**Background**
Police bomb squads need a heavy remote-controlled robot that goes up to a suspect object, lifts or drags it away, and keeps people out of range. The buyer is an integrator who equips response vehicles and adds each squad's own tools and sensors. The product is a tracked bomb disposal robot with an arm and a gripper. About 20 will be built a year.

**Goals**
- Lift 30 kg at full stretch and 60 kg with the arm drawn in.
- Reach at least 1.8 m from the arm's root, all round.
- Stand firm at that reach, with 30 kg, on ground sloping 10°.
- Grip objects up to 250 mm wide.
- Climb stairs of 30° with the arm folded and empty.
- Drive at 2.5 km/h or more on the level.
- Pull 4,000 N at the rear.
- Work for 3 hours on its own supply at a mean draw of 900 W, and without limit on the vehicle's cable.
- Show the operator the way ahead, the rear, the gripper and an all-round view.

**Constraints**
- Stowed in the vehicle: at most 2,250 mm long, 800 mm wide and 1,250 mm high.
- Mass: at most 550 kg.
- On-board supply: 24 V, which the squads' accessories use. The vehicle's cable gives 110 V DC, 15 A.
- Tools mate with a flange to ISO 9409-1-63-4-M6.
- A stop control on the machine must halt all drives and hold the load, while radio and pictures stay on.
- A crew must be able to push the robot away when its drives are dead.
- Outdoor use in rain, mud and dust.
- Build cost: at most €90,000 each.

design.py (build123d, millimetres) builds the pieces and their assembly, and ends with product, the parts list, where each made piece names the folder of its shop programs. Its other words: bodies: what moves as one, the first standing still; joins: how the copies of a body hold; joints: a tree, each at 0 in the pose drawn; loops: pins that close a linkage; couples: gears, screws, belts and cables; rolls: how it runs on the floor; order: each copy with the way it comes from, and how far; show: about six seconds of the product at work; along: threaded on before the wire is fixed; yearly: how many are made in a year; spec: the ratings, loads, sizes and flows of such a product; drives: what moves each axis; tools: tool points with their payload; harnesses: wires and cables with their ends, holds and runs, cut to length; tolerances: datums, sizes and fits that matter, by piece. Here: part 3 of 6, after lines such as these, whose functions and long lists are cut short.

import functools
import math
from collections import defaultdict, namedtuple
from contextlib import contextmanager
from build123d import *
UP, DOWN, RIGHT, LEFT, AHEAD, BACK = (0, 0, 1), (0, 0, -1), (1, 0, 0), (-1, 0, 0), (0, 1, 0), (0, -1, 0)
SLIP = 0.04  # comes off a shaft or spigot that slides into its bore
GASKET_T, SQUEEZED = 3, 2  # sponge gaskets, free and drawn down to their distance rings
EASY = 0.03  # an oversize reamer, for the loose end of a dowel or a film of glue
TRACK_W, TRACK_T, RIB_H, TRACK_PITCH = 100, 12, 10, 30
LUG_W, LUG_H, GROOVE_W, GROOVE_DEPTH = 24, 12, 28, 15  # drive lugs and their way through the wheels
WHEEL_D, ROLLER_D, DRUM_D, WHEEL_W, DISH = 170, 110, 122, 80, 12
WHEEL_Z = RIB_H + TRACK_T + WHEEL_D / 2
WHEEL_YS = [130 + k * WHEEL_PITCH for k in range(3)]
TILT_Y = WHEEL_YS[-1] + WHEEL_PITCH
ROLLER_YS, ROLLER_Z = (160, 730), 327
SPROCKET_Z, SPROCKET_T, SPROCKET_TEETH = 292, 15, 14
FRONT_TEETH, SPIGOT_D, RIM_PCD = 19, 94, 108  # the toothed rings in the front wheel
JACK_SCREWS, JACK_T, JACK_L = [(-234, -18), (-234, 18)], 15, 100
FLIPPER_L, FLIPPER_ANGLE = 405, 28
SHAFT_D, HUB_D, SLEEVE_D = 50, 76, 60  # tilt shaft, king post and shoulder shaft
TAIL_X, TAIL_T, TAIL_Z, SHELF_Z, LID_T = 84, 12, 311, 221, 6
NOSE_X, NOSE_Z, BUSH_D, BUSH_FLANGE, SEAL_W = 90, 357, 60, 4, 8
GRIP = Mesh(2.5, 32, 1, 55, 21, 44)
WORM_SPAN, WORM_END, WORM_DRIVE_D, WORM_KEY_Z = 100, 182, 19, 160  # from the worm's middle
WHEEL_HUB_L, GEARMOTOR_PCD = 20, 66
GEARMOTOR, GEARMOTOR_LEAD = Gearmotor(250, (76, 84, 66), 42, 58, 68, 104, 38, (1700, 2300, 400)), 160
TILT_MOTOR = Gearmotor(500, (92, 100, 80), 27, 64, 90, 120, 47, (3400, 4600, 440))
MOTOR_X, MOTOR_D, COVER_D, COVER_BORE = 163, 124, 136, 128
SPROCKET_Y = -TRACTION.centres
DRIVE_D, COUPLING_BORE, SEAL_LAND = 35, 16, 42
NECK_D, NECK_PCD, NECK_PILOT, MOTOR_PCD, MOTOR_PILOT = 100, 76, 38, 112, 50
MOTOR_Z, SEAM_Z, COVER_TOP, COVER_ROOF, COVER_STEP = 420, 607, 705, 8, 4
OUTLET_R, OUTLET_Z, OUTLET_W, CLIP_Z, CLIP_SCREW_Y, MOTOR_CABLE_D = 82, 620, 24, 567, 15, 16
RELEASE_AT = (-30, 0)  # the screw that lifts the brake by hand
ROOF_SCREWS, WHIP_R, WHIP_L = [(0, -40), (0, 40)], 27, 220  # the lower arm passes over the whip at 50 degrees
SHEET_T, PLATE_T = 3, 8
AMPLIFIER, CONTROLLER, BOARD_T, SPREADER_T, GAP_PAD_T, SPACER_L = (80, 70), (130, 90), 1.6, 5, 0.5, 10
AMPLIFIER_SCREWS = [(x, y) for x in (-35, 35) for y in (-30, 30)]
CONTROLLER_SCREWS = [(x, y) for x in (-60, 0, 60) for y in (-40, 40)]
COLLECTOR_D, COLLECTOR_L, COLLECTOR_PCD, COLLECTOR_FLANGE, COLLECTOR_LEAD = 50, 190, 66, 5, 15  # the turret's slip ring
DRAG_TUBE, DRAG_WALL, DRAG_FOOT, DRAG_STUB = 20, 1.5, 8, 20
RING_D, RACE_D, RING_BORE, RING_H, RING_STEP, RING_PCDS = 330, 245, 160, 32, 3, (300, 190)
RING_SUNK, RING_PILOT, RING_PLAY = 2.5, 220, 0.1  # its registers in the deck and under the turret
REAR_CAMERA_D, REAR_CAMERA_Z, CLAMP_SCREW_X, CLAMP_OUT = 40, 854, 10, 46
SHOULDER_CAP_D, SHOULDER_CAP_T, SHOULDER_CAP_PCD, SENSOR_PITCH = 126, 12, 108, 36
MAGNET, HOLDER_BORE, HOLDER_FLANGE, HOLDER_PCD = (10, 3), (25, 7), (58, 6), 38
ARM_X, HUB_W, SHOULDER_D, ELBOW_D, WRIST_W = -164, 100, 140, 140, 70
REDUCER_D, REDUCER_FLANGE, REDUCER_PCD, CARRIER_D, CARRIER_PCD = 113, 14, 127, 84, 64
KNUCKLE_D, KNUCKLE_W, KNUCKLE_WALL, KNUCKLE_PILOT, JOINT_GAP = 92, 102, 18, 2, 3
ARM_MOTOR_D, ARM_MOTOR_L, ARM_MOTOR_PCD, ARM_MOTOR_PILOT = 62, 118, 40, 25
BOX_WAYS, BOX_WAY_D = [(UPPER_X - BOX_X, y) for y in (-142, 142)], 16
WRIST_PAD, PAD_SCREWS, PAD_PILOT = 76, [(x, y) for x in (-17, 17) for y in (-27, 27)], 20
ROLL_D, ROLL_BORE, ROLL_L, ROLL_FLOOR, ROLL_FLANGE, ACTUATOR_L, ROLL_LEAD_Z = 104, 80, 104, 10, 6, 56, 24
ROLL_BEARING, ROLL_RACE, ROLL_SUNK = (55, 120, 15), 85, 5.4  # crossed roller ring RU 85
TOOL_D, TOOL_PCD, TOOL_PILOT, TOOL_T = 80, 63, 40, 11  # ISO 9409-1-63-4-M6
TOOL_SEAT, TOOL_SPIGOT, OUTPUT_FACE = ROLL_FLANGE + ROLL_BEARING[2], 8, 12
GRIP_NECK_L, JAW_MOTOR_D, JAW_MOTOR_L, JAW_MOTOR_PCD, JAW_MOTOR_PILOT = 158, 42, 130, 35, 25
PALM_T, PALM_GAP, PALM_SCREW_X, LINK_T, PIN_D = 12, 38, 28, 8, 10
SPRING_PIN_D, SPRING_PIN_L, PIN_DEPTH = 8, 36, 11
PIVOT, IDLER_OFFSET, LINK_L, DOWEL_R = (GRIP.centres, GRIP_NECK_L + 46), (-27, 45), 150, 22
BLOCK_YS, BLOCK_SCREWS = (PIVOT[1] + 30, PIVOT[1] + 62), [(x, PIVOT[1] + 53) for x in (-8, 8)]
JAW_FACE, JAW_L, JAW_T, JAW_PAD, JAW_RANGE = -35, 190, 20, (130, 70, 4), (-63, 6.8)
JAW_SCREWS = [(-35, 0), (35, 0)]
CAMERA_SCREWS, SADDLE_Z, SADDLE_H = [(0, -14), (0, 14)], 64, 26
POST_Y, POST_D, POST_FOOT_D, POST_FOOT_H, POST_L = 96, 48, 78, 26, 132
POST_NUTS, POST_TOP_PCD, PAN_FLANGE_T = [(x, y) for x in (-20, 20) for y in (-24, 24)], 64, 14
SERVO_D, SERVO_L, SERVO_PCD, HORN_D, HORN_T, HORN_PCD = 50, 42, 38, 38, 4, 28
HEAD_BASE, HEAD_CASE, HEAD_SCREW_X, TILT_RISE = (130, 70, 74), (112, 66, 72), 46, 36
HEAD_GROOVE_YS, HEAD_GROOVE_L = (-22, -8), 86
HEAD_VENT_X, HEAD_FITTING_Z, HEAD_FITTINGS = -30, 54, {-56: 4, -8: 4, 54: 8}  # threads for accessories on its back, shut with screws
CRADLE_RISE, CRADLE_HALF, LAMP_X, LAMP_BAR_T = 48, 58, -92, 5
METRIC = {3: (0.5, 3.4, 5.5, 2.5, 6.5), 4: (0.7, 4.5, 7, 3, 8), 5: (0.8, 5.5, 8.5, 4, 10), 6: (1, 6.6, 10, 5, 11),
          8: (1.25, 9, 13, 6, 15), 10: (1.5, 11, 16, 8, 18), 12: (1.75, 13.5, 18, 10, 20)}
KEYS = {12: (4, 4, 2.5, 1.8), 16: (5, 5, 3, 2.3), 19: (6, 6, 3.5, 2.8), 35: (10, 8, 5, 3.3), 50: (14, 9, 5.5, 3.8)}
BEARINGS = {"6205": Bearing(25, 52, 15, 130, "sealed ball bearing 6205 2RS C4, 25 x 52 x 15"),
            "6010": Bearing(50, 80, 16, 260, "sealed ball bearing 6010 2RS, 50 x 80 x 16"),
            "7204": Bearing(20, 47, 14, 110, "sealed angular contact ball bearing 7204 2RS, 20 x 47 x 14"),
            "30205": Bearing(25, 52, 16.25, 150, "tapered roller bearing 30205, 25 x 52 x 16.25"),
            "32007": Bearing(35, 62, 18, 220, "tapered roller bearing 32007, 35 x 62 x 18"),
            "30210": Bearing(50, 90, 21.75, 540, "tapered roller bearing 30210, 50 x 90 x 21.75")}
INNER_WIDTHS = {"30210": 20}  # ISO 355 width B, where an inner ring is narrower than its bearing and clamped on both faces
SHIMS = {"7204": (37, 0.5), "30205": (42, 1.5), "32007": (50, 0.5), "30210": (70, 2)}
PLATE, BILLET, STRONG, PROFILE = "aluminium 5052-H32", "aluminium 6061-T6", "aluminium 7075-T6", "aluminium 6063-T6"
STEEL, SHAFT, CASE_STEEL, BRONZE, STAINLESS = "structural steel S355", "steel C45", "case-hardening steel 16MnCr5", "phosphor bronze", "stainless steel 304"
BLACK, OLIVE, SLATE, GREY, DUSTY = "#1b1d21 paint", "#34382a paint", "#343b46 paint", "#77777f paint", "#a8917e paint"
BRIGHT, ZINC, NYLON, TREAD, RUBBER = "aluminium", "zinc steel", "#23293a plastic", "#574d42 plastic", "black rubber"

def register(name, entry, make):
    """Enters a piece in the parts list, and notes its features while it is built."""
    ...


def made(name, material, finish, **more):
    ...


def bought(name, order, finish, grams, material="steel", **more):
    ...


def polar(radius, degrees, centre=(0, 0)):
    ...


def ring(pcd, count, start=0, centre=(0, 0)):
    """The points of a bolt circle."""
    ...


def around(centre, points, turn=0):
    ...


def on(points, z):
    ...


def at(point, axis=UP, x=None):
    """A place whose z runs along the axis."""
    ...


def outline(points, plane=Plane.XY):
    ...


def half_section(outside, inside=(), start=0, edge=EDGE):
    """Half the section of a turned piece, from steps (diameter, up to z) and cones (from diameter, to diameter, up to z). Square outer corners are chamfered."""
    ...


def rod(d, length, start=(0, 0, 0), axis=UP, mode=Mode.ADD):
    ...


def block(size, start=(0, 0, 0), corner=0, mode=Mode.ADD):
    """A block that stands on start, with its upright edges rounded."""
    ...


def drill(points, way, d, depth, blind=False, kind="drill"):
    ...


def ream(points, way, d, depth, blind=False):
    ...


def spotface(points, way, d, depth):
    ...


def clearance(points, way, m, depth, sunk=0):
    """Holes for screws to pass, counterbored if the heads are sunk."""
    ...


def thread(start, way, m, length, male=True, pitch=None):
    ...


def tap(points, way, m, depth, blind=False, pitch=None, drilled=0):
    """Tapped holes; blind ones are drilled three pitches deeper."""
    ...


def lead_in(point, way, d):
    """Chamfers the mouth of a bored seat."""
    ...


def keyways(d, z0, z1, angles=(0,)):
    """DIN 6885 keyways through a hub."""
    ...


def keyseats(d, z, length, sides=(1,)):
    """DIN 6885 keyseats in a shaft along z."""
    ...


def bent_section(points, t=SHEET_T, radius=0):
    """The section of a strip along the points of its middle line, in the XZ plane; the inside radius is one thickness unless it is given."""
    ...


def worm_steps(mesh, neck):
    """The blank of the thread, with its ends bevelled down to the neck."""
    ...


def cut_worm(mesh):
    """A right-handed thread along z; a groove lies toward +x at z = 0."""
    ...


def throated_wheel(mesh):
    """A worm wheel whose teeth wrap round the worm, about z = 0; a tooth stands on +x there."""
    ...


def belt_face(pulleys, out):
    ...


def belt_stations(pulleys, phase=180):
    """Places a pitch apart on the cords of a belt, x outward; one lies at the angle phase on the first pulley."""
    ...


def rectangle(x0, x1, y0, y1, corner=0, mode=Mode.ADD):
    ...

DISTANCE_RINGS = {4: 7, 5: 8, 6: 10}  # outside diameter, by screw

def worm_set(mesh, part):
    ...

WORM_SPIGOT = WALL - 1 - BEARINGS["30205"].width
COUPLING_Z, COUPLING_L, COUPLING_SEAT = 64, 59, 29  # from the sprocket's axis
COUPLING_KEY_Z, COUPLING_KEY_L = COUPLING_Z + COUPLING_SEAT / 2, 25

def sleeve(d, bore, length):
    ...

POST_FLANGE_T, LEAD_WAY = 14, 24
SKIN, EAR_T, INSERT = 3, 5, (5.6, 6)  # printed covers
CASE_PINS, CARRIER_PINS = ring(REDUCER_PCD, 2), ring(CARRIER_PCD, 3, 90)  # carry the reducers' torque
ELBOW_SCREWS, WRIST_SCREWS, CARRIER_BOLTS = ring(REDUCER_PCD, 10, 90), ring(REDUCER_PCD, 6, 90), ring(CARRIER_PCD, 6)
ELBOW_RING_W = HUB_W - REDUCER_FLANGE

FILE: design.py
# ---------------------------------------------------------------- Wrist and gripper

@made("Wrist ring", STRONG, BLACK)
def make_wrist_ring():
    with BuildPart() as p:
        with BuildSketch():
            Circle(ELBOW_D / 2)
            Polygon(polar(ELBOW_D / 2, -68), (WRIST_PAD, -42), (WRIST_PAD, 42), polar(ELBOW_D / 2, 68), align=None)
            Circle(REDUCER_D / 2, mode=Mode.SUBTRACT)
        extrude(amount=WRIST_W)
        rod(REDUCER_D + 1, WRIST_W / 2, (0, 0, WRIST_W / 2), mode=Mode.SUBTRACT)  # the half of the bore behind its flange centres the reducer
        lead_in((0, 0, 0), UP, REDUCER_D)
        tap(on(WRIST_SCREWS, 0), UP, 6, 16, blind=True)
        drill(on(CASE_PINS, 0), UP, SPRING_PIN_D, SPRING_PIN_L - REDUCER_FLANGE + 1, blind=True)
        tap([(WRIST_PAD, y, WRIST_W / 2 + x) for x, y in PAD_SCREWS], LEFT, 8, 18, blind=True)
        spotface([(WRIST_PAD, 0, WRIST_W / 2)], LEFT, PAD_PILOT, 5)
    return p.part


ROLL_SCREWS, TOOL_SCREWS, DRIVE_PINS = ring(105, 8, 22.5), ring(65, 8, 22.5), ring(38, 3)


@made("Roll housing", BILLET, BLACK)
def make_roll_housing():
    seat, mouth = ROLL_BEARING[1], ROLL_L + TOOL_SEAT - 1
    with BuildPart() as p:
        outside = [(PAD_PILOT - 0.1, 0), (ROLL_D - 12, ROLL_D, 6), (ROLL_D, ROLL_L - 16), (seat + 8, mouth)]
        revolve(half_section(outside, [(0, ROLL_FLOOR), (ROLL_BORE, ROLL_L), (seat + EASY, mouth)], start=-4), Axis.Z)
        clearance(on(PAD_SCREWS, 0), UP, 8, ROLL_FLOOR)
        tap(on(ROLL_SCREWS, ROLL_L), DOWN, 5, 11, blind=True)
        tap([(ROLL_D / 2, 0, ROLL_LEAD_Z)], LEFT, 16, (ROLL_D - ROLL_BORE) / 2 + 1, pitch=1.5)
        tap([(0, ROLL_D / 2, SADDLE_Z + s * 14) for s in (-1, 1)], BACK, 4, 7, blind=True)
    return p.part


@made("Tool flange", STRONG, BRIGHT)
def make_tool_flange():  # ISO 9409-1-63-4-M6; the roll bearing carries it, and the actuator's pins only turn it
    with BuildPart() as p:
        revolve(half_section([(ROLL_BEARING[0] - SLIP, 0), (TOOL_D, TOOL_T)], [(26, TOOL_T - 6), (TOOL_PILOT, TOOL_T)], start=-TOOL_SPIGOT), Axis.Z)
        clearance(on(TOOL_SCREWS, TOOL_T), DOWN, 5, TOOL_T, sunk=ROLL_SUNK)
        tap(on(ring(TOOL_PCD, 4, 45), TOOL_T), DOWN, 6, TOOL_T)
        ream([(0, TOOL_PCD / 2, TOOL_T)], DOWN, 6, 7, blind=True)
        drill(on(DRIVE_PINS, -TOOL_SPIGOT), UP, 6.2, 9, blind=True)
    return p.part


SADDLE_X = 42


@made("Camera saddle", BILLET, BRIGHT)
def make_camera_saddle():  # holds the gripper's camera above the wrist
    top, shelf_t = ROLL_D / 2 + SADDLE_H, 6
    with BuildPart() as p:
        with BuildSketch() as s:
            rectangle(-10, 10, ROLL_D / 2 - 5, top)
            rectangle(0, SADDLE_X + 14, top - shelf_t, top)
            fillet(s.vertices().filter_by(lambda v: math.dist((v.X, v.Y), (10, top - shelf_t)) < 0.1), 8)
            Circle(ROLL_D / 2, mode=Mode.SUBTRACT)
        extrude(amount=22, both=True)
        clearance([(0, top, s * 14) for s in (-1, 1)], BACK, 4, SADDLE_H + 1, sunk=6)
        clearance([(SADDLE_X, top, y) for _, y in CAMERA_SCREWS], BACK, 4, shelf_t)
    return p.part


NECK_FLANGE_T, NECK_HEAD_T, JAW_MOTOR_Z = 10, 22, GRIP_NECK_L - PLATE_T
MOTOR_PLATE_D, MOTOR_PLATE_SCREWS = 62, [polar(26, angle) for angle in (30, 150, 210, 330)]
PALM_SCREWS = [(x, y) for x in (-PALM_SCREW_X, PALM_SCREW_X) for y in (-(PALM_GAP + PALM_T) / 2, (PALM_GAP + PALM_T) / 2)]


@made("Gripper neck", STRONG, BLACK)
def make_gripper_neck():
    with BuildPart() as p:
        outside = [(TOOL_PILOT - SLIP, 0), (TOOL_D, NECK_FLANGE_T), (52, GRIP_NECK_L - NECK_HEAD_T), (88, GRIP_NECK_L)]
        revolve(half_section(outside, [(36, 2), (JAW_MOTOR_D + 0.5, JAW_MOTOR_Z), (MOTOR_PLATE_D, GRIP_NECK_L)], start=-4), Axis.Z)
        clearance(on(ring(TOOL_PCD, 4, 45), 0), UP, 6, NECK_FLANGE_T)
        ream([(0, TOOL_PCD / 2, 0)], UP, 6 + EASY, NECK_FLANGE_T)
        clearance(on(PALM_SCREWS, GRIP_NECK_L), DOWN, 6, NECK_HEAD_T)
        tap(on(MOTOR_PLATE_SCREWS, JAW_MOTOR_Z), DOWN, 4, 9.5, blind=True)
    return p.part


@made("Motor plate", STAINLESS, "stainless steel")
def make_motor_plate():  # holds the jaws' gearmotor, and takes the worm's thrust when they open
    with BuildPart() as p:
        revolve(half_section([(MOTOR_PLATE_D - SLIP, PLATE_T)], [(JAW_MOTOR_PILOT, 2), (JAW_SHAFT_D + 1, PLATE_T)]), Axis.Z)
        clearance(on(ring(JAW_MOTOR_PCD, 4, 45), PLATE_T), DOWN, 4, PLATE_T, sunk=4)
        clearance(on(MOTOR_PLATE_SCREWS, PLATE_T), DOWN, 4, PLATE_T)
    return p.part


IDLER = (PIVOT[0] + IDLER_OFFSET[0], PIVOT[1] + IDLER_OFFSET[1])


@made("Palm plate", STRONG, BLACK)
def make_palm_plate():
    half = [(38, GRIP_NECK_L), (PIVOT[0] + 15, PIVOT[1] - 12), (PIVOT[0] + 15, PIVOT[1] + 10), (IDLER[0] + 8, BLOCK_YS[1])]
    with BuildPart() as p:
        with BuildSketch() as s:
            Polygon(*half, *[(-x, y) for x, y in half[::-1]], align=None)
            fillet(s.vertices().filter_by(lambda v: v.Y > GRIP_NECK_L + 1), 10)
            rectangle(-11, 11, PIVOT[1] - 26, PIVOT[1] + 26, 6, Mode.SUBTRACT)  # room for the worm
        extrude(amount=PALM_T)
        ream([(s * x, y, PALM_T) for s in (-1, 1) for x, y in (PIVOT, IDLER)], DOWN, PIN_D, PALM_T)
        clearance(on(BLOCK_SCREWS, PALM_T), DOWN, 6, PALM_T)
        tap([(s * PALM_SCREW_X, GRIP_NECK_L, PALM_T / 2) for s in (-1, 1)], AHEAD, 6, 18, blind=True)
    return p.part


WORM_JOURNAL, THRUST_D, THRUST_L, THRUST_T = 12, 16, 12, 4


@made("Thrust block", BILLET, BLACK)
def make_thrust_block():
    with BuildPart() as p:
        block((30, BLOCK_YS[1] - BLOCK_YS[0], PALM_GAP), (0, sum(BLOCK_YS) / 2, -PALM_GAP / 2), 2)
        tap(on(BLOCK_SCREWS, PALM_GAP / 2), DOWN, 6, PALM_GAP)
        ream([(0, BLOCK_YS[0], 0)], AHEAD, THRUST_D, THRUST_L, blind=True)
    return p.part


@made("Worm bush", BRONZE, "bronze")
def make_worm_bush():
    return sleeve(THRUST_D + 0.06, WORM_JOURNAL + EASY, THRUST_L)


THRUST_PLAY = 0.15
JAW_SHAFT_D, JAW_SHAFT_L, JAW_KEY_L, JAW_KEY_Z = 12, 42, 28, 27
GRIP_WORM_FOOT, GRIP_WORM_BORE = GRIP_NECK_L + THRUST_T + THRUST_PLAY - PIVOT[1], 31


@bought("Gripper worm", worm_set(GRIP, "ground worm with keyway"), "steel", 270)
def make_gripper_worm():  # runs between two thrust bearings, and floats on the gearmotor's key
    neck, collar = 23, BLOCK_YS[0] - THRUST_T - PIVOT[1] - THRUST_PLAY
    with BuildPart() as p:
        revolve(half_section([(26, GRIP_WORM_FOOT + 6), *worm_steps(GRIP, neck), (neck, collar), (WORM_JOURNAL - 0.06, collar + THRUST_L + 3)], start=GRIP_WORM_FOOT), Axis.Z)
        ream([(0, 0, GRIP_WORM_FOOT)], UP, JAW_SHAFT_D, GRIP_WORM_BORE, blind=True)
        keyways(JAW_SHAFT_D, GRIP_WORM_FOOT, GRIP_WORM_FOOT + GRIP_WORM_BORE)
        cut_worm(GRIP)
    return p.part


HALF_GEAR_BACK = -15
LINK_DOWELS = [(0, DOWEL_R), (0, -DOWEL_R)]


@bought("Half gear", worm_set(GRIP, "throated half wheel"), "bronze", 670, BRONZE)
def make_half_gear():
    with BuildPart() as p:
        add(throated_wheel(GRIP))
        block((100, 100, 2 * GRIP.face), (HALF_GEAR_BACK - 50, 0, -GRIP.face), mode=Mode.SUBTRACT)
        ream([(0, 0, GRIP.face / 2)], DOWN, PIN_D, GRIP.face)
        ream(on(ring(2 * DOWEL_R, 2, 90 + 90 / GRIP.teeth), GRIP.face / 2), DOWN, SPRING_PIN_D, GRIP.face)  # a quarter pitch round, so that both sides mesh
    return p.part


@made("Drive link", STEEL, ZINC)
def make_drive_link():
    with BuildPart() as p:
        extrude(belt_face([(0, -DOWEL_R, 12), (0, LINK_L, 10)], 0), LINK_T)
        ream(on([(0, 0), (0, LINK_L)], LINK_T), DOWN, PIN_D, LINK_T)
        ream(on(LINK_DOWELS, LINK_T), DOWN, SPRING_PIN_D, LINK_T)
    return p.part


@made("Guide link", STEEL, ZINC)
def make_guide_link():
    with BuildPart() as p:
        with BuildSketch(), Locations((0, LINK_L / 2)):
            SlotCenterToCenter(LINK_L, 19, rotation=90)
        extrude(amount=LINK_T)
        ream(on([(0, 0), (0, LINK_L)], LINK_T), DOWN, PIN_D, LINK_T)
    return p.part


@made("Link spacer", BRONZE, "bronze")
def make_link_spacer():
    return sleeve(15, PIN_D, GRIP.face)


JAW_SEAT, PAD_Y = JAW_FACE + PLATE_T, JAW_L - JAW_PAD[0] / 2
FEELER_AT, FEELER_D, FEELER_SUNK, FEELER_L = (JAW_SEAT + 7, JAW_L, 0), 6, 14, 100


@made("Jaw", STRONG, BRIGHT)
def make_jaw():
    with BuildPart() as p:
        with BuildSketch() as s:
            step = JAW_L - JAW_PAD[0] - 1
            Polygon((-12, -12), (12, -12), (12, 20), (2, 70), (JAW_SEAT + 14, JAW_L), (JAW_SEAT, JAW_L), (JAW_SEAT, step), (JAW_FACE, step), (JAW_FACE, 30), align=None)
            fillet(s.vertices().filter_by(lambda v: v.Y < step - 1 or v.X > 0), 10)
        extrude(amount=JAW_T / 2, both=True)
        ream(on([(0, 0), IDLER_OFFSET], JAW_T / 2), DOWN, PIN_D, JAW_T)
        drill([FEELER_AT], BACK, FEELER_D - 0.4, FEELER_SUNK, blind=True)
        tap([(JAW_SEAT, PAD_Y + y, 0) for y, _ in JAW_SCREWS], RIGHT, 5, 10, blind=True)
    return p.part


@made("Jaw plate", STRONG, BRIGHT)
def make_jaw_plate():  # wide enough that a case can't swing in the grip
    with BuildPart() as p:
        block((*JAW_PAD[:2], PLATE_T), corner=8)
        clearance(on(JAW_SCREWS, PLATE_T), DOWN, 5, PLATE_T, sunk=5)
    return p.part


@made("Distance feeler", "TPE", "white plastic")
def make_distance_feeler():  # a soft rod that bends aside
    with BuildPart() as p:
        rod(FEELER_D, FEELER_SUNK + FEELER_L, (0, 0, -FEELER_SUNK))
    return p.part


@made("Jaw pad", "rubber NBR", RUBBER)
def make_jaw_pad():
    with BuildPart() as p:
        block(JAW_PAD, corner=8)
        block((JAW_PAD[0] - 44, JAW_PAD[1] - 36, JAW_PAD[2]), corner=8, mode=Mode.SUBTRACT)  # it bears at its rim, and round things seat in the window
    return p.part


PIN_GRIPS = {"Palm pin": PALM_GAP + 2 * PALM_T, "Jaw pin": GRIP.face + 2 * LINK_T}
CLIP_PLAY = 0.6


def link_pin(grip):
    groove = grip + CLIP_PLAY  # for DIN 6799 8
    with BuildPart() as p:
        revolve(half_section([(15, 0), (PIN_D - 0.05, groove), (8, groove + 1.1), (PIN_D - 0.05, groove + 4)], start=-3), Axis.Z)
    return p.part


@made("Palm pin", "stainless steel 420", "stainless steel")
def make_palm_pin():
    return link_pin(PIN_GRIPS["Palm pin"])


@made("Jaw pin", "stainless steel 420", "stainless steel")
def make_jaw_pin():
    return link_pin(PIN_GRIPS["Jaw pin"])


# ---------------------------------------------------------------- Camera head

POST_TOP_T, POST_WAY = 6, 22


@made("Camera post", BILLET, BLACK)
def make_camera_post():
    with BuildPart() as p:
        revolve(half_section([(POST_FOOT_D, POST_FOOT_H), (POST_D, POST_L - POST_TOP_T), (POST_FOOT_D, POST_L)], [(POST_WAY, POST_L)]), Axis.Z)
        clearance(on(POST_NUTS, 0), UP, 6, POST_FOOT_H)
        clearance(on(ring(POST_TOP_PCD, 4), POST_L), DOWN, 5, POST_TOP_T)
        drill([(0, POST_FOOT_D / 2, POST_FOOT_H / 2)], BACK, 8, (POST_FOOT_D - POST_WAY) / 2 + 2)
    return p.part


@made("Pan flange", BILLET, BRIGHT)
def make_pan_flange():
    with BuildPart() as p:
        revolve(half_section([(POST_FOOT_D, PAN_FLANGE_T - 3), (POST_FOOT_D, POST_FOOT_D - 4, PAN_FLANGE_T)], [(POST_WAY, PAN_FLANGE_T)]), Axis.Z)
        tap(on(ring(POST_TOP_PCD, 4), 0), UP, 5, PAN_FLANGE_T)
        clearance(on(ring(SERVO_PCD, 3, 90), 0), UP, 4, PAN_FLANGE_T, sunk=8)
    return p.part


HEAD_FLOOR = 6

@made("Head base", BILLET, BLACK)
def make_head_base():
    width, depth, height = HEAD_BASE
    with BuildPart() as p:
        extrude(outline([(-36, 0), (36, 0), (width / 2, 40), (width / 2, height), (-width / 2, height), (-width / 2, 40)], Plane.XZ), depth / 2, both=True)
        block((60, 50, height), (0, 0, HEAD_FLOOR), 12, Mode.SUBTRACT)
        drill([(0, 0, 0)], UP, 14, HEAD_FLOOR)
        clearance(on(ring(HORN_PCD, 3, 90), 0), UP, 4, HEAD_FLOOR)
        tap([(HEAD_SCREW_X - 12, s * 24, height) for s in (-1, 1)], DOWN, 5, 14, blind=True)
        tap([(HEAD_VENT_X, -depth / 2, HEAD_FITTING_Z)], AHEAD, 12, 10, blind=True, pitch=1.5, drilled=24)  # for the breather
        for x, m in HEAD_FITTINGS.items():
            tap([(x, -depth / 2, HEAD_FITTING_Z)], AHEAD, m, 10, blind=True)
    return p.part


SERVO_SEAT = SERVO_L + HORN_T - CRADLE_HALF
SERVO_SEAL = (60, 10)  # the seat of the lip seal that shuts the gap round the tilt servo


@made("Head case", BILLET, GREY)
def make_head_case():
    """Holds the tilt servo; drawn with the tilt axis along z and its top toward +y."""
    width, depth, height = HEAD_CASE
    with BuildPart() as p:
        with BuildSketch() as s:
            rectangle(-depth / 2, depth / 2, -TILT_RISE, height - TILT_RISE)
            fillet(s.vertices().group_by(Axis.Y)[-1], 14)
        extrude(amount=width / 2, both=True)
        rod(SERVO_D + 6, width, (0, 0, SERVO_SEAT), DOWN, Mode.SUBTRACT)
        rod(*SERVO_SEAL, (0, 0, -width / 2), mode=Mode.SUBTRACT)
        lead_in((0, 0, -width / 2), UP, SERVO_SEAL[0])
        for y in HEAD_GROOVE_YS:
            with BuildSketch(Plane((-depth / 2, y, 0), x_dir=UP, z_dir=RIGHT)):
                SlotOverall(HEAD_GROOVE_L, 3)
            extrude(amount=1.5, mode=Mode.SUBTRACT)
        clearance(on(ring(SERVO_PCD, 3, 90), width / 2), DOWN, 4, width / 2 - SERVO_SEAT, sunk=width / 2 - SERVO_SEAT - 24)
        tap([(0, 0, width / 2)], DOWN, 6, 14, blind=True)
        clearance([(s * 24, height - TILT_RISE, HEAD_SCREW_X - 12) for s in (-1, 1)], BACK, 5, height, sunk=22)
        drill([(0, -TILT_RISE, SERVO_SEAT - 9)], AHEAD, 12, 10)  # the servo's lead
    return p.part


@made("Tilt cradle", PLATE, BRIGHT)
def make_tilt_cradle():
    half, top, width = CRADLE_HALF + SHEET_T / 2, CRADLE_RISE + SHEET_T / 2, 46
    with BuildPart() as p:
        extrude(bent_section([(-half, -24), (-half, top), (half, top), (half, -24)]), width / 2, both=True)
        clearance([(-CRADLE_HALF - SHEET_T, y, z) for y, z in ring(HORN_PCD, 3, 90)], RIGHT, 4, SHEET_T)
        drill([(CRADLE_HALF + SHEET_T, 0, 0)], LEFT, 12, SHEET_T)
        clearance(on(around((12, 0), CAMERA_SCREWS), CRADLE_RISE + SHEET_T), DOWN, 4, SHEET_T)
    return p.part


TILT_PIVOT_L = CRADLE_HALF + SHEET_T + 1 - HEAD_CASE[0] / 2


@made("Tilt pivot", BRONZE, "bronze")
def make_tilt_pivot():
    with BuildPart() as p:
        revolve(half_section([(11.8, TILT_PIVOT_L), (19, TILT_PIVOT_L + 3)], [(METRIC[6][1], TILT_PIVOT_L + 3)]), Axis.Z)
    return p.part


@made("Lamp bar", PLATE, BLACK)
def make_lamp_bar():
    with BuildPart() as p:
        with BuildSketch():
            rectangle(LAMP_X - 14, 44, -23, 23, 6)
        extrude(amount=LAMP_BAR_T)
        clearance(on(around((12, 0), CAMERA_SCREWS) + around((LAMP_X, 0), CAMERA_SCREWS), LAMP_BAR_T), DOWN, 4, LAMP_BAR_T)
    return p.part


# ---------------------------------------------------------------- Boards

def bare_board(size, screws):
    with BuildPart() as p:
        block((*size, BOARD_T))
        drill(on(screws, BOARD_T), DOWN, 3.2, BOARD_T)
    return p.part


@made("Axis amplifier", "FR4", "green")
def make_axis_amplifier():
    return bare_board(AMPLIFIER, AMPLIFIER_SCREWS)


@made("Controller board", "FR4", "green")
def make_controller_board():
    return bare_board(CONTROLLER, CONTROLLER_SCREWS)


def under_amplifier(t):
    """Lies under an amplifier, clear of its soldered leads."""
    with BuildPart() as p:
        with BuildSketch():
            RectangleRounded(AMPLIFIER[0] + 2, AMPLIFIER[1] + 2, 3)
            rectangle(12, AMPLIFIER[0], -25, 25, 3, Mode.SUBTRACT)
        extrude(amount=t)
        clearance(on(AMPLIFIER_SCREWS, t), DOWN, 3, t)
    return p.part


@made("Heat spreader", PLATE, BRIGHT)
def make_heat_spreader():
    return under_amplifier(SPREADER_T)


@made("Thermal pad", "silicone", "#8fa3b8 plastic")
def make_thermal_pad():
    return under_amplifier(GAP_PAD_T)


# ---------------------------------------------------------------- Standard parts

def standard(name, entry, build):
    return register(name, entry, build)()


def hexagon(across_flats, height, z=0, mode=Mode.ADD):
    extrude(outline(ring(across_flats / math.cos(math.pi / 6), 6), Plane.XY.offset(z)), height, mode=mode)


def screw_name(m, length, kind="Screw"):
    """The whole robot shakes, so every screw is locked; this also seals the threads that go through a wall."""
    return f"{kind} M{m}x{length}, thread lock"


def make_screw(m, length):
    def build():
        _, _, head, socket, _ = METRIC[m]
        with BuildPart() as p:
            revolve(half_section([(m, 0), (head, 0.9 * m), (head, head - 0.2 * m, m)], start=-length, edge=0), Axis.Z)
            hexagon(socket, m / 2, m / 2, Mode.SUBTRACT)
        return p.part
    return standard(screw_name(m, length), {"bought": f"ISO4762 M{m}x{length}", "finish": ZINC}, build)


def make_set_screw(m, length):
    def build():
        with BuildPart() as p:
            rod(m, length, axis=DOWN)
            hexagon(m / 2, -m / 2, mode=Mode.SUBTRACT)
        return p.part
    return standard(screw_name(m, length, "Set screw"), {"bought": f"ISO4026 M{m}x{length}"}, build)


def make_nut(m):
    def build():
        flats, height = {4: (7, 3.2), 6: (10, 5.2), 8: (13, 6.8)}[m]
        with BuildPart() as p:
            hexagon(flats, height)
            rod(m, height, mode=Mode.SUBTRACT)
        return p.part
    return standard(f"Nut M{m}", {"bought": f"ISO4032 M{m}", "finish": ZINC}, build)


def make_panel_nut(m):
    pitch = 1 if m == 22 else 1.5

    def build():
        with BuildPart() as p:
            hexagon(m + 5, 4)
            tap([(0, 0, 4)], DOWN, m, 4, pitch=pitch)
        return p.part
    return standard(f"Panel nut M{m}", {"bought": f"panel lock nut M{m} x {pitch}", "material": "brass", "finish": "chrome"}, build)


def make_dowel(d, length):
    def build():
        with BuildPart() as p:
            revolve(half_section([(d, length)], edge=0.6), Axis.Z)
        return p.part
    return standard(f"Dowel {d}x{length}", {"bought": f"ISO2338 {d}x{length}"}, build)


@bought("Spring pin", "slotted spring pin ISO 8752 8 x 36", "blackened steel", 8)
def make_spring_pin():
    with BuildPart() as p:
        revolve(half_section([(SPRING_PIN_D, SPRING_PIN_L)], [(5, SPRING_PIN_L)]), Axis.Z)
        block((4, 1, SPRING_PIN_L), (3, 0, 0), mode=Mode.SUBTRACT)
    return p.part


def key_shape(d, length, z=0):
    width, height, depth, _ = KEYS[d]
    with BuildSketch(Plane((d / 2 - depth, 0, z), x_dir=UP, z_dir=RIGHT), mode=Mode.PRIVATE) as s:
        SlotOverall(length, width)
    extrude(s.sketch, height)


def make_key(d, length):
    width, height, _, _ = KEYS[d]

    def build():
        with BuildPart() as p:
            key_shape(d, length)
        return p.part
    return standard(f"Key {width}x{length}", {"bought": f"parallel key DIN 6885 A {width} x {height} x {length}", "material": "steel", "finish": "steel"}, build)


def make_bearing(code, which):
    bearing = BEARINGS[code]
    race, inner = bearing.bore + 0.32 * (bearing.outside - bearing.bore), which == "inner"
    width = INNER_WIDTHS.get(code, bearing.width) if inner else bearing.width

    def build():
        with BuildPart() as p:
            revolve(half_section([(race if inner else bearing.outside, width)], [(bearing.bore if inner else race + 0.1, width)], edge=0), Axis.Z)
        return p.part
    return standard(f"Bearing {code} {which} ring", {"bought": bearing.bought, "material": "steel", "finish": "steel", "grams": round(bearing.grams * (0.3 if inner else 0.7))}, build)


def plain_ring(outside, bore, t):
    with BuildPart() as p:
        rod(outside, t)
        rod(bore, t, mode=Mode.SUBTRACT)
    return p.part


def make_shims(code):
    (bore, t), outside = SHIMS[code], BEARINGS[code].outside
    entry = {"bought": f"pack of shim rings DIN 988 {bore} x {outside}", "material": "steel", "finish": "steel"}
    return standard(f"Shims {code}", entry, lambda: plain_ring(outside - 0.2, bore, t))


def make_distance_ring(m):
    entry = {"bought": f"spacer {DISTANCE_RINGS[m]} x {m + 0.3} x {SQUEEZED}, stainless", "material": "stainless steel", "finish": "stainless steel"}
    return standard(f"Distance ring M{m}", entry, lambda: plain_ring(DISTANCE_RINGS[m], m + 0.3, SQUEEZED))


SLIDE_WASHER_T = 2


@(lambda make: register("Washer M10", {"bought": "ISO7089 M10", "finish": ZINC}, make))
def make_washer():
    return plain_ring(20, 10.5, SLIDE_WASHER_T)


@bought("Thrust bearing", "needle thrust bearing AXK 1226 with two AS washers, 12 x 26 x 4", "steel", 10)
def make_thrust_bearing():
    return plain_ring(26, WORM_JOURNAL + 0.1, THRUST_T)


@bought("Lead grommet", "split sealing grommet for a 24 mm hole and an 8 mm cable, EPDM", RUBBER, 5, "rubber EPDM")
def make_lead_grommet():
    with BuildPart() as p:
        revolve(half_section([(LEAD_WAY + 2, 0), (29, 2)], [(8.5, 2)], start=-6), Axis.Z)
    return p.part


def make_lip_seal(bore, outside):
    entry = {"bought": f"double lip shaft seal DIN 3760 AS {bore} x {outside} x {SEAL_W} NBR", "material": "rubber NBR", "finish": RUBBER}
    return standard(f"Lip seal {bore}", entry, lambda: sleeve(outside, bore, SEAL_W))


def make_gland(m, bore):
    def build():
        with BuildPart() as p:
            revolve(half_section([(m, 6), (m + 3, m + 2), (m + 3, m - 1, m + 6)], start=-8, edge=0), Axis.Z)
            hexagon(m + 3, 4)
            rod(bore, 3 * m, (0, 0, -8), mode=Mode.SUBTRACT)
            thread((0, 0, 0), DOWN, m, 8, pitch=1.5)
        return p.part
    return standard(f"Cable gland M{m} for {bore}", {"bought": f"cable gland M{m} x 1.5, nickel-plated, closed on {bore} mm", "material": "brass", "finish": "chrome", "grams": 2 * m}, build)


@bought("Slot nut", "T-slot nut M6 for slot 8", ZINC, 10)
def make_slot_nut():
    with BuildPart() as p:
        block((15, 20, 6.5), (0, 0, -10.5))
        block((7.6, 20, 3), (0, 0, -4))
        tap([(0, 0, -1)], DOWN, 6, 9.5)
    return p.part


@(lambda make: register("E clip", {"bought": "DIN6799 8"}, make))
def make_e_clip():
    with BuildPart() as p:
        rod(16, 1)
        rod(8, 1, mode=Mode.SUBTRACT)
        block((10, 6.6, 1), (5, 0, 0), mode=Mode.SUBTRACT)
    return p.part


@bought("Box grommet", "split sealing grommet for a 16 mm hole and an 8 mm cable, EPDM", RUBBER, 3, "rubber EPDM")
def make_box_grommet():  # reaches through the arm box's base into the profile
    with BuildPart() as p:
        revolve(half_section([(BOX_WAY_D + 1, 0), (BOX_WAY_D + 4, 2)], [(8.5, 2)], start=-2 * LID_T), Axis.Z)
    return p.part


@bought("Threaded insert", "heat-set threaded insert M4 x 6", "brass", 0.6, "brass")
def make_threaded_insert():
    with BuildPart() as p:
        rod(*INSERT, axis=DOWN)
        tap([(0, 0, 0)], DOWN, 4, INSERT[1])
    return p.part


@bought("Jack screw, thread lock", f"socket set screw DIN 913 M8 x {JACK_L}", "blackened steel", 31)
def make_jack_screw():
    with BuildPart() as p:
        rod(8, JACK_L, axis=DOWN)
        hexagon(4, -4, mode=Mode.SUBTRACT)
        thread((0, 0, 0), DOWN, 8, JACK_L)
    return p.part


@bought("Tail buffer", "rubber buffer 20 x 12 with an M8 stud", "#6a6a66 plastic", 14, "rubber")
def make_tail_buffer():
    with BuildPart() as p:
        revolve(half_section([(8, 0), (20, 8), (20, 14, 12)], start=-10), Axis.Z)
        thread((0, 0, 0), DOWN, 8, 10)
    return p.part


@bought("Breather plug", "pressure balance vent M12 x 1.5, stainless", "stainless steel", 18)
def make_breather_plug():
    with BuildPart() as p:
        revolve(half_section([(12, 0), (18, 12)], start=-8), Axis.Z)
        hexagon(19, 5)
        thread((0, 0, 0), DOWN, 12, 8, pitch=1.5)
    return p.part


def make_blanking_plug(name, m):
    def build():
        with BuildPart() as p:
            rod(m, 8, axis=DOWN)
            hexagon(m + 3, 4)
            thread((0, 0, 0), DOWN, m, 8, pitch=1.5)
        return p.part
    return standard(name, {"bought": f"blanking plug M{m} x 1.5, nickel-plated", "material": "brass", "finish": "chrome", "grams": m - 4}, build)


@bought("Board spacer", "hexagon spacer M3 x 10, male and female", "brass", 2, "brass")
def make_board_spacer():
    with BuildPart() as p:
        hexagon(5.5, SPACER_L)
        rod(3, 6, axis=DOWN)
        thread((0, 0, 0), DOWN, 3, 6)
        tap([(0, 0, SPACER_L)], DOWN, 3, 8)
    return p.part


@bought("Sensor magnet", "encoder magnet NdFeB 10 x 3, diametrically magnetised", "chrome", 2)
def make_sensor_magnet():
    with BuildPart() as p:
        rod(*MAGNET)
    return p.part


# ---------------------------------------------------------------- Bought units

MAIN_LOOP = [(SPROCKET_Y, SPROCKET_Z, DRUM_D / 2), (WHEEL_YS[0], WHEEL_Z, WHEEL_D / 2), (TILT_Y, WHEEL_Z, WHEEL_D / 2)] + [(y, ROLLER_Z, ROLLER_D / 2) for y in ROLLER_YS[::-1]]
FRONT_LOOP = [(0, 0, WHEEL_D / 2), (FLIPPER_L, 0, ROLLER_D / 2)]


def rubber_track(loop, width, phase=180):
    skin, stations = TRACK_T / 2, belt_stations(loop, phase)
    rib = outline([(0, -11), (skin + RIB_H, -6), (skin + RIB_H, 6), (0, 11)])
    lug = outline([(0, -8), (0, 8), (-skin - LUG_H, 4), (-skin - LUG_H, -4)])
    with BuildPart() as p:
        with BuildSketch():
            add(belt_face(loop, TRACK_T))
            add([place * rib for place in stations])
            add(belt_face(loop, 0), mode=Mode.SUBTRACT)
        extrude(amount=width / 2, both=True)
        extrude([Pos(0, 0, -LUG_W / 2) * place * lug for place in stations], LUG_W, dir=UP)
    return p.part


@bought("Main track", "endless corded rubber track belt, 100 wide, 83 ribs and drive lugs at 30", TREAD, 6500, "rubber")
def make_main_track():
    return rubber_track(MAIN_LOOP, TRACK_W)


@bought("Front track", "endless corded rubber track belt, 80 wide, 43 ribs and drive lugs at 30", TREAD, 3000, "rubber")
def make_front_track():
    return rubber_track(FRONT_LOOP, WHEEL_W, LUG_PHASE + 180 + 180 / FRONT_TEETH)


def motor_room(shaft_d, armature_d, z0, z1, front):
    """Inside a motor whose shaft points to -z: the bearing bores and the armature's room with its air gap."""
    rod(shaft_d + 0.1, z1 + 12 - front, (0, 0, front), mode=Mode.SUBTRACT)
    rod(armature_d + 1, z1 - z0 + 0.2, (0, 0, z0 - 0.1), mode=Mode.SUBTRACT)


TRACTION_MOTOR = "DC motor 24 V 1700 W S2 20 min 3200 rpm 5.1 N m with planetary gearbox 3:1, IP65, suppressed, with RS-485 encoder and 8 N m spring brake with hand release"
MOTOR_L, ARMATURE, FIRST_STAGE, FIRST_STAGE_L = COVER_TOP - COVER_ROOF - MOTOR_Z, (84, 60, 190), 3, 40


@bought("Traction motor stator", TRACTION_MOTOR, BLACK, 11500)
def make_traction_motor_stator():
    outlet, sill = OUTLET_Z - MOTOR_Z + OUTLET_W / 2, SEAM_Z + COVER_STEP + 0.25 - MOTOR_Z
    with BuildPart() as p:
        revolve(half_section([(MOTOR_PILOT - SLIP, 0), (MOTOR_D, MOTOR_L - 50), (100, MOTOR_L)], start=-3), Axis.Z)
        rod(OUTLET_W, OUTLET_R + 12, (0, 0, outlet), RIGHT)
        block((COVER_D / 2, OUTLET_W, outlet - sill), (COVER_D / 4, 0, sill))
        rod(MOTOR_CABLE_D + 3, 16, (OUTLET_R, 0, outlet - 16))
        motor_room(20, *ARMATURE, -3)
        rod(71, FIRST_STAGE_L - 19.8, (0, 0, 19.9), mode=Mode.SUBTRACT)
        with Locations(RELEASE_AT):
            add(Solid.extrude(outline(ring(9.3, 6), Plane.XY.offset(MOTOR_L)), (0, 0, -8)), mode=Mode.SUBTRACT)
        tap(on(ring(MOTOR_PCD, 4, 45), 0), UP, 6, 16)
        tap(on(ROOF_SCREWS, MOTOR_L), DOWN, 5, 12)
    return p.part


@bought("Traction motor rotor", TRACTION_MOTOR, "steel", 5300)
def make_traction_motor_rotor():
    with BuildPart() as p:
        revolve(half_section([(20, ARMATURE[1]), (ARMATURE[0], ARMATURE[2]), (20, ARMATURE[2] + 11)], start=FIRST_STAGE_L + 0.5), Axis.Z)
    return p.part


@bought("Traction motor output", TRACTION_MOTOR, "steel", 700)
def make_traction_motor_output():  # the planet carrier
    shoulder = SPROCKET_Z + COUPLING_Z + COUPLING_L + 0.5 - MOTOR_Z
    with BuildPart() as p:
        revolve(half_section([(COUPLING_BORE - SLIP, shoulder), (20, 20), (70, FIRST_STAGE_L)], start=shoulder - COUPLING_SEAT), Axis.Z)
        key_shape(COUPLING_BORE, COUPLING_KEY_L, shoulder - COUPLING_SEAT / 2)
    return p.part


GEARMOTORS = {"Shoulder": (GEARMOTOR, 56), "Tilt": (TILT_MOTOR, 56), "Turret": (GEARMOTOR, 30)}  # size and ratio
GEARCASE_SCREW_Z, MOTOR_SEAM = 56, 40


def gearmotor_part(axis, part, finish, grams, build):
    size, ratio = GEARMOTORS[axis]
    torque = round(0.85 * ratio * size.watts / (3000 * math.tau / 60))
    order = f"DC motor 24 V {size.watts} W 3000 rpm with hypoid gearbox {ratio}:1, {torque} N m at its hollow shaft, suppressed, with spring brake and multi-turn absolute RS-485 encoder"
    return standard(f"{axis} {part}", {"bought": order, "material": "steel", "finish": finish, "grams": grams}, build)


def make_gearbox(axis):
    size, seat = GEARMOTORS[axis][0], BEARINGS["30205"].outside
    width, height, depth = size.case

    def build():
        with BuildPart() as p:
            block((width, height - 8, depth), corner=8)
            revolve(half_section([(seat - SLIP, depth), (width - 2, depth + 8)], [(seat - 7, 0), (0, depth + 8)], start=-WORM_SPIGOT, edge=1), Axis.Z)
            block((size.neck_w, size.neck + 8, size.neck_w), (0, 4 - (height + size.neck) / 2, size.mid - size.neck_w / 2), 3)
            rod(30.1, depth + 3, (0, 0, -3), mode=Mode.SUBTRACT)
            rod(50, 20.2, (0, 0, 22.9), mode=Mode.SUBTRACT)
            rod(19, 10, (0, 0, depth - 1), mode=Mode.SUBTRACT)
            rod(16, 12, (0, -(height + size.neck) / 2, size.mid + size.neck_w / 2), DOWN, Mode.SUBTRACT)
            clearance(on(ring(GEARMOTOR_PCD, 4, 45), depth + 8), DOWN, 6, depth + 8, sunk=depth + 8 - GEARCASE_SCREW_Z)
        return p.part
    return gearmotor_part(axis, "gearbox", BRIGHT, size.grams[0], build)


def make_gearbox_motor(axis):
    size = GEARMOTORS[axis][0]

    def build():
        with BuildPart() as p:
            start = -size.case[1] / 2 - size.neck
            rod(size.d, size.length, (0, start, size.mid), BACK)
            chamfer(p.edges().filter_by(GeomType.CIRCLE), 3)
            with Locations(at((0, start - MOTOR_SEAM, size.mid), BACK)):
                Torus(size.d / 2, 1.2, mode=Mode.SUBTRACT)
        return p.part
    return gearmotor_part(axis, "motor", BRIGHT if axis == "Turret" else BLACK, size.grams[1], build)


def make_gearbox_output(axis):
    size = GEARMOTORS[axis][0]
    depth = size.case[2]

    def build():
        with BuildPart() as p:
            revolve(half_section([(30, 23), (48, 43), (30, depth - 1)], [(WORM_DRIVE_D, depth - 1)], start=1), Axis.Z)
            keyways(WORM_DRIVE_D, 0, depth)
        return p.part
    return gearmotor_part(axis, "gearbox output", "blackened steel", size.grams[2], build)


SLEWING_RING = "sealed four-point slewing ring bearing 160 x 330 x 40, with a pilot on each ring"


@bought("Slewing bearing outer ring", SLEWING_RING, OLIVE, 9400)
def make_slewing_bearing_outer_ring():
    with BuildPart() as p:
        revolve(half_section([(RING_D, RING_H)], [(RACE_D + 0.1, 11.95), (RACE_D + 12.1, 23.05), (RACE_D + 0.1, RING_H)], start=-RING_SUNK), Axis.Z)
        clearance(on(ring(RING_PCDS[0], 12, 15), RING_H), DOWN, 10, RING_H + RING_SUNK, sunk=11)
    return p.part


@bought("Slewing bearing inner ring", SLEWING_RING, "steel", 7100)
def make_slewing_bearing_inner_ring():
    top = RING_H + RING_STEP
    with BuildPart() as p:
        revolve(half_section([(RACE_D, 12), (RACE_D + 12, 23), (RACE_D, top - 0.5), (RING_PILOT, top + RING_SUNK)], [(RING_BORE, top + RING_SUNK)], start=RING_STEP), Axis.Z)
        tap(on(ring(RING_PCDS[1], 8, 22.5), top + RING_SUNK), DOWN, 10, 24)
    return p.part


# A cycloidal unit with a flange of 140 gives about 250 N m at 15 rpm for 6000 hours, or 450 at these joints' 2 rpm; 610 at starts and stops, and 1220 in a shock.
# The wrist has one, and 30 kg ask 245 N m of it. The elbow has two back to back on one input, and 30 kg ask 325 N m of each.
ARM_JOINTS = {"Elbow": (2700, 3900), "Wrist": (1800, 4600)}  # ratio, grams of one reducer
ARM_MOTOR_WATTS = 200
INPUT_D, ARM_SHAFT_D, ARM_SHAFT_FLAT, INPUT_BORE, FLANGE_SUNK, CARRIER_SUNK = 22, 10, 4, 19, 6, 9
CASE_BACK = KNUCKLE_PILOT + JOINT_GAP
ELBOW_CARRIER_L, WRIST_CARRIER_L = CASE_BACK + REDUCER_FLANGE + ELBOW_RING_W / 2, WRIST_W + REDUCER_FLANGE


def reducer_part(joint, part, build):
    """Its z = 0 lies on the carrier's outer face, and it runs into the ring along +z."""
    ratio, grams = ARM_JOINTS[joint]
    order = f"planetary and cycloidal reducer {ratio}:1, 250 N m at 15 rpm, 610 N m repeated and 1220 N m momentary, with main bearings and seals"
    share = {"case": 0.35, "carrier": 0.62, "input": 0.03}[part]
    return standard(f"{joint} reducer {part}", {"bought": order, "material": "steel", "finish": BLACK if part == "case" else "steel", "grams": round(grams * share)}, build)


def reducer_carrier(length, races):
    revolve(half_section([(CARRIER_D - SLIP, races[0]), (CARRIER_D + 6, races[1]), (CARRIER_D, length)], [(INPUT_D + 0.1, 21.95), (INPUT_D + 9, 36.05), (INPUT_D + 0.1, length)]), Axis.Z)
    drill([(x, -y, 0) for x, y in CARRIER_PINS], UP, SPRING_PIN_D, SPRING_PIN_L - PIN_DEPTH + 1)


def race_room(races, end):
    return [(CARRIER_D + 0.1, races[0] - 0.05), (CARRIER_D + 6.1, races[1] + 0.05), (CARRIER_D + 0.1, end)]


def reducer_input(length, both_ends):
    """A bore with a flat takes the motor's shaft, and another one the link to a second reducer."""
    with BuildPart() as p:
        revolve(half_section([(INPUT_D, 22), (INPUT_D + 8, 36), (INPUT_D, length - 1)], start=1), Axis.Z)
        for z in [1] + [length - 1 - INPUT_BORE] * both_ends:
            rod(ARM_SHAFT_D, INPUT_BORE, (0, 0, z), mode=Mode.SUBTRACT)
            block((2, 8, INPUT_BORE), (ARM_SHAFT_FLAT + 1, 0, z))
    return p.part


def make_elbow_reducer(part):
    length, races = ELBOW_CARRIER_L, (CASE_BACK + 10, ELBOW_CARRIER_L - 10)

    def case():
        with BuildPart() as p:
            revolve(half_section([(ELBOW_D, CASE_BACK + REDUCER_FLANGE), (REDUCER_D - SLIP, length - 1)], race_room(races, length - 1), start=CASE_BACK), Axis.Z)
            drill(on(CASE_PINS, CASE_BACK), UP, SPRING_PIN_D, REDUCER_FLANGE)
            clearance(on(ELBOW_SCREWS, CASE_BACK), UP, 6, REDUCER_FLANGE, sunk=FLANGE_SUNK)
        return p.part

    def carrier():
        with BuildPart() as p:
            reducer_carrier(length, races)
            clearance(on(CARRIER_BOLTS, 0), UP, 8, length, sunk=CARRIER_SUNK)
            drill([(x, -y, length) for x, y in CARRIER_PINS], DOWN, SPRING_PIN_D, SPRING_PIN_L / 2 + 1)
        return p.part

    return reducer_part("Elbow", part, {"case": case, "carrier": carrier, "input": lambda: reducer_input(length, True)}[part])


def make_wrist_reducer(part):
    flange, end = CASE_BACK + WRIST_W, CASE_BACK + WRIST_CARRIER_L
    races = (CASE_BACK + 11, flange - 10)

    def case():
        with BuildPart() as p:
            revolve(half_section([(REDUCER_D - SLIP, flange), (ELBOW_D, end)], race_room(races, end - 4) + [(0, end)], start=CASE_BACK + 1), Axis.Z)
            drill(on(CARRIER_BOLTS, end), DOWN, METRIC[8][4], 4)
            drill(on(CASE_PINS, end), DOWN, SPRING_PIN_D, REDUCER_FLANGE)
            for point in WRIST_SCREWS:
                clearance([(*point, end)], DOWN, 6, REDUCER_FLANGE, sunk=FLANGE_SUNK * (abs(point[0]) > 1))
        return p.part

    def carrier():
        with BuildPart() as p:
            reducer_carrier(WRIST_CARRIER_L, races)
            clearance(on(CARRIER_BOLTS, WRIST_CARRIER_L), DOWN, 8, WRIST_CARRIER_L, sunk=CARRIER_SUNK)
        return p.part

    return reducer_part("Wrist", part, {"case": case, "carrier": carrier, "input": lambda: reducer_input(WRIST_CARRIER_L + 1, False)}[part])


def make_arm_motor(joint, part):
    watts = ARM_MOTOR_WATTS
    armature = (38, 10, 10 + watts // 5)

    def stator():
        with BuildPart() as p:
            revolve(half_section([(ARM_MOTOR_PILOT - SLIP, 0), (ARM_MOTOR_D, ARM_MOTOR_L)], start=-3), Axis.Z)
            motor_room(ARM_SHAFT_D, *armature, -3)
            tap(on(ring(ARM_MOTOR_PCD, 3, 30), 0), UP, 5, 9.5)
        return p.part

    def rotor():
        tip = KNUCKLE_PILOT - KNUCKLE_WALL - 18
        with BuildPart() as p:
            revolve(half_section([(ARM_SHAFT_D - SLIP, armature[1]), (armature[0], armature[2]), (ARM_SHAFT_D, armature[2] + 11)], start=tip), Axis.Z)
            block((2, 10, 20), (ARM_SHAFT_D / 2 - SLIP, 0, tip), mode=Mode.SUBTRACT)
        return p.part

    order = f"rare-earth DC motor 24 V {watts} W 4500 rpm 0.42 N m, suppressed, with 1 N m spring brake and multi-turn absolute RS-485 encoder"
    grams = (700 + 3 * watts) if part == "stator" else 100 + 1.5 * watts
    return standard(f"{joint} motor {part}", {"bought": order, "material": "steel", "finish": BLACK if part == "stator" else "steel", "grams": grams}, stator if part == "stator" else rotor)


ROLL_ACTUATOR = "hollow-shaft rotary actuator 24 V 60 W, 600:1, 50 N m, with brake and absolute RS-485 encoder"
ROLL_RING = "sealed crossed roller bearing RU 85 UU, 55 x 120 x 15, static moment 1250 N m"  # 60 kg in the level gripper put 300 N m on it
SLIP_RING = "capsule slip ring, 8 ways, 5 A"
COLLECTOR = "flanged slip ring with leads, 10 ways 20 A, 10 ways 5 A and 2 coaxial ways"


@bought("Turret slip ring stator", COLLECTOR, BRIGHT, 650, "aluminium")
def make_turret_slip_ring_stator():  # hangs under the deck between the batteries
    with BuildPart() as p:
        revolve(half_section([(COLLECTOR_D, -COLLECTOR_FLANGE), (COLLECTOR_PCD + 12, 0), (SHAFT_D - 0.1, 4)], [(0, 9.9 - COLLECTOR_L), (34.1, -9.9), (26.1, 4)], start=-COLLECTOR_L), Axis.Z)
        clearance(on(ring(COLLECTOR_PCD, 4, 45), 0), DOWN, 4, COLLECTOR_FLANGE)
    return p.part


@bought("Turret slip ring rotor", COLLECTOR, "black plastic", 300, "plastic")
def make_turret_slip_ring_rotor():
    stub = DRAG_TUBE - 2 * DRAG_WALL - 0.2
    with BuildPart() as p:
        revolve(half_section([(34, -10), (26, DRAG_FOOT)], start=10 - COLLECTOR_L), Axis.Z)
        block((stub, stub, DRAG_STUB), (0, 0, DRAG_FOOT), 1)
    return p.part


@bought("Roll actuator", ROLL_ACTUATOR, BLACK, 1400)
def make_roll_actuator():
    with BuildPart() as p:
        inside = [(22, -30), (30.1, -12.05), (70.1, 0.05), (52.1, ROLL_FLANGE - 1), (ROLL_RACE + 8, ROLL_FLANGE)]
        revolve(half_section([(ROLL_BORE - SLIP, 0), (ROLL_BEARING[1] - 2, ROLL_FLANGE)], inside, start=-ACTUATOR_L), Axis.Z)
        clearance(on(ROLL_SCREWS, ROLL_FLANGE), DOWN, 5, ROLL_FLANGE)
        tap(on(ring(34, 2, 90), -ACTUATOR_L), UP, 3, 8)
    return p.part


@bought("Roll actuator output", ROLL_ACTUATOR, "steel", 520)
def make_roll_actuator_output():
    with BuildPart() as p:
        revolve(half_section([(30, -12), (70, 0), (52, OUTPUT_FACE)], [(12, -20), (24, OUTPUT_FACE)], start=-28), Axis.Z)
        ream(on(DRIVE_PINS, OUTPUT_FACE), DOWN, 6, 8)
    return p.part


@bought("Roll bearing outer ring", ROLL_RING, "steel", 600)
def make_roll_bearing_outer_ring():
    _, outside, width = ROLL_BEARING
    with BuildPart() as p:
        revolve(half_section([(outside, width)], [(ROLL_RACE + 0.1, 3.95), (ROLL_RACE + 6.1, width - 3.95), (ROLL_RACE + 0.1, width)]), Axis.Z)
        clearance(on(ROLL_SCREWS, width), DOWN, 5, width, sunk=ROLL_SUNK)
    return p.part


@bought("Roll bearing inner ring", ROLL_RING, "steel", 400)
def make_roll_bearing_inner_ring():
    bore, _, width = ROLL_BEARING
    with BuildPart() as p:
        revolve(half_section([(ROLL_RACE, 4), (ROLL_RACE + 6, width - 4), (ROLL_RACE, width)], [(bore, width)]), Axis.Z)
        tap(on(TOOL_SCREWS, width), DOWN, 5, width)
    return p.part


@bought("Slip ring stator", SLIP_RING, "black plastic", 20, "plastic")
def make_slip_ring_stator():
    with BuildPart() as p:
        revolve(half_section([(44, 0), (21.9, 25)], [(0, 4), (12.1, 25)], start=-2), Axis.Z)
        clearance(on(ring(34, 2, 90), 0), DOWN, 3, 2)
    return p.part


@bought("Slip ring rotor", SLIP_RING, "black plastic", 8, "plastic")
def make_slip_ring_rotor():
    with BuildPart() as p:
        rod(12 + SLIP, ACTUATOR_L - 24.1, (0, 0, 4.1))  # its plastic stub is a light press fit in the hollow shaft
    return p.part


# Gearhead 42 x 56, motor 57 and encoder 17 long. The worm holds the grip, and the amplifier reads its force from the current.
JAW_MOTOR = "DC motor 24 V 60 W 4000 rpm with planetary gearbox 150:1, 15 N m, suppressed, with absolute RS-485 encoder"


@bought("Grip gearmotor", JAW_MOTOR, "steel", 780)
def make_grip_gearmotor():
    with BuildPart() as p:
        revolve(half_section([(JAW_MOTOR_D, 0), (JAW_MOTOR_PILOT - SLIP, 1.5)], start=-JAW_MOTOR_L), Axis.Z)
        rod(JAW_SHAFT_D + 0.06, 12, (0, 0, 2), DOWN, Mode.SUBTRACT)
        rod(27, 8.1, (0, 0, -9.95), DOWN, Mode.SUBTRACT)
        tap(on(ring(JAW_MOTOR_PCD, 4, 45), 0), DOWN, 4, 9.5)
    return p.part


@bought("Grip gearmotor shaft", JAW_MOTOR, "steel", 50)
def make_grip_gearmotor_shaft():
    with BuildPart() as p:
        revolve(half_section([(26, -10), (JAW_SHAFT_D - SLIP, JAW_SHAFT_L)], start=-18), Axis.Z)
        keyseats(JAW_SHAFT_D, JAW_KEY_Z, JAW_KEY_L)
    return p.part


SERVO = "geared servo actuator 24 V 8 W, 3 N m, IP67, with driver, absolute encoder and bus led through its output"


@bought("Camera servo", SERVO, SLATE, 220)
def make_camera_servo():
    with BuildPart() as p:
        revolve(half_section([(SERVO_D, SERVO_L)], [(0, SERVO_L - 14.05), (41, SERVO_L - 7.95), (34.1, SERVO_L)]), Axis.Z)
        tap(on(ring(SERVO_PCD, 3, 90), 0), UP, 4, 9)
    return p.part


@bought("Camera servo output", SERVO, BRIGHT, 50)
def make_camera_servo_output():
    with BuildPart() as p:
        revolve(half_section([(40, SERVO_L - 8), (34, SERVO_L + 0.5), (HORN_D, SERVO_L + HORN_T)], start=SERVO_L - 14), Axis.Z)
        tap(on(ring(HORN_PCD, 3, 90), SERVO_L + HORN_T), DOWN, 4, 9)
    return p.part


def barrel_on_foot(d, length, rise, front=0):
    """A camera or lamp that looks along +y, on a foot with two threads."""
    with BuildPart() as p:
        rod(d, length, (0, front - length / 2, rise), AHEAD)
        fillet(p.edges().filter_by(GeomType.CIRCLE).sort_by(Axis.Y)[0], d / 6)
        block((22, 42, rise), corner=3)
        rod(d - 8, 8, (0, front + length / 2, rise), BACK, Mode.SUBTRACT)
        tap(on(CAMERA_SCREWS, 0), UP, 4, 10)
    return p.part


OPTICS = {"Main camera": (72, 140, 38, 20), "Camera": (44, 76, 25, 0), "Lamp": (48, 62, 26, 0)}  # diameter, length, height of the axis, lead over the foot
OPTICS_ORDERED = {"Main camera": "sealed colour zoom camera 12 V 5 W", "Camera": "sealed colour camera 12 V 2 W with LED ring", "Lamp": "sealed LED lamp 24 V 20 W"}


def make_optic(name):
    grams = {"Main camera": 850, "Camera": 220, "Lamp": 200}[name]
    return standard(name, {"bought": OPTICS_ORDERED[name], "material": "aluminium", "finish": "#e4e2de paint", "grams": grams}, lambda: barrel_on_foot(*OPTICS[name]))


def make_window(name):
    d, length, rise, front = OPTICS[name]

    def build():
        with BuildPart() as p:
            rod(d - 8, 3, (0, front + length / 2 - 8, rise), AHEAD)
        return p.part
    return standard(f"{name} window", {"bought": OPTICS_ORDERED[name], "material": "glass", "finish": "clear" if name == "Lamp" else "#10141c plastic"}, build)


REAR_CAMERA_ZS = (-62, 30)


@bought("Rear camera", "sealed colour bullet camera 12 V 2 W", OLIVE, 190, "aluminium")
def make_rear_camera():
    with BuildPart() as p:
        revolve(half_section([(REAR_CAMERA_D - 0.1, REAR_CAMERA_ZS[1])], [(0, REAR_CAMERA_ZS[1] - 8), (16, REAR_CAMERA_ZS[1] - 5), (32, REAR_CAMERA_ZS[1])], start=REAR_CAMERA_ZS[0]), Axis.Z)
    return p.part


@bought("Shoulder angle sensor", "magnetic absolute angle encoder 5 V with end-of-travel switching points", "black plastic", 30, "plastic")
def make_shoulder_angle_sensor():
    with BuildPart() as p:
        block((26, SENSOR_PITCH + 10, 4), corner=8)
        revolve(half_section([(19.9, 0), (24, 11)], start=-9), Axis.Z)
        clearance(on(ring(SENSOR_PITCH, 2, 90), 4), DOWN, 4, 4)
    return p.part


@bought("Microphone", "sealed all-round microphone 12 V with line amplifier, M12 body", "black plastic", 20, "plastic")
def make_microphone():
    with BuildPart() as p:
        revolve(half_section([(12, 0), (18, 5)], start=-10), Axis.Z)
        thread((0, 0, 0), DOWN, 12, 10, pitch=1.5)
    return p.part


WHIP, WHIP_BASE_H = f"whip antenna {WHIP_L} long with base and RG316D lead", 18

@bought("Antenna base", WHIP, "chrome", 60, "brass")
def make_antenna_base():
    with BuildPart() as p:
        revolve(half_section([(8, 0), (28, 12), (28, 12, WHIP_BASE_H)], start=-7), Axis.Z)
        thread((0, 0, 0), DOWN, 8, 7)
    return p.part


@bought("Whip antenna", WHIP, "#2b2222 plastic", 35)
def make_whip_antenna():
    with BuildPart() as p:
        revolve(half_section([(9, 30), (9, 6, 40), (6, 5, WHIP_L - 8), (8, WHIP_L)]), Axis.Z)
    return p.part


STUD_BOSS = 3
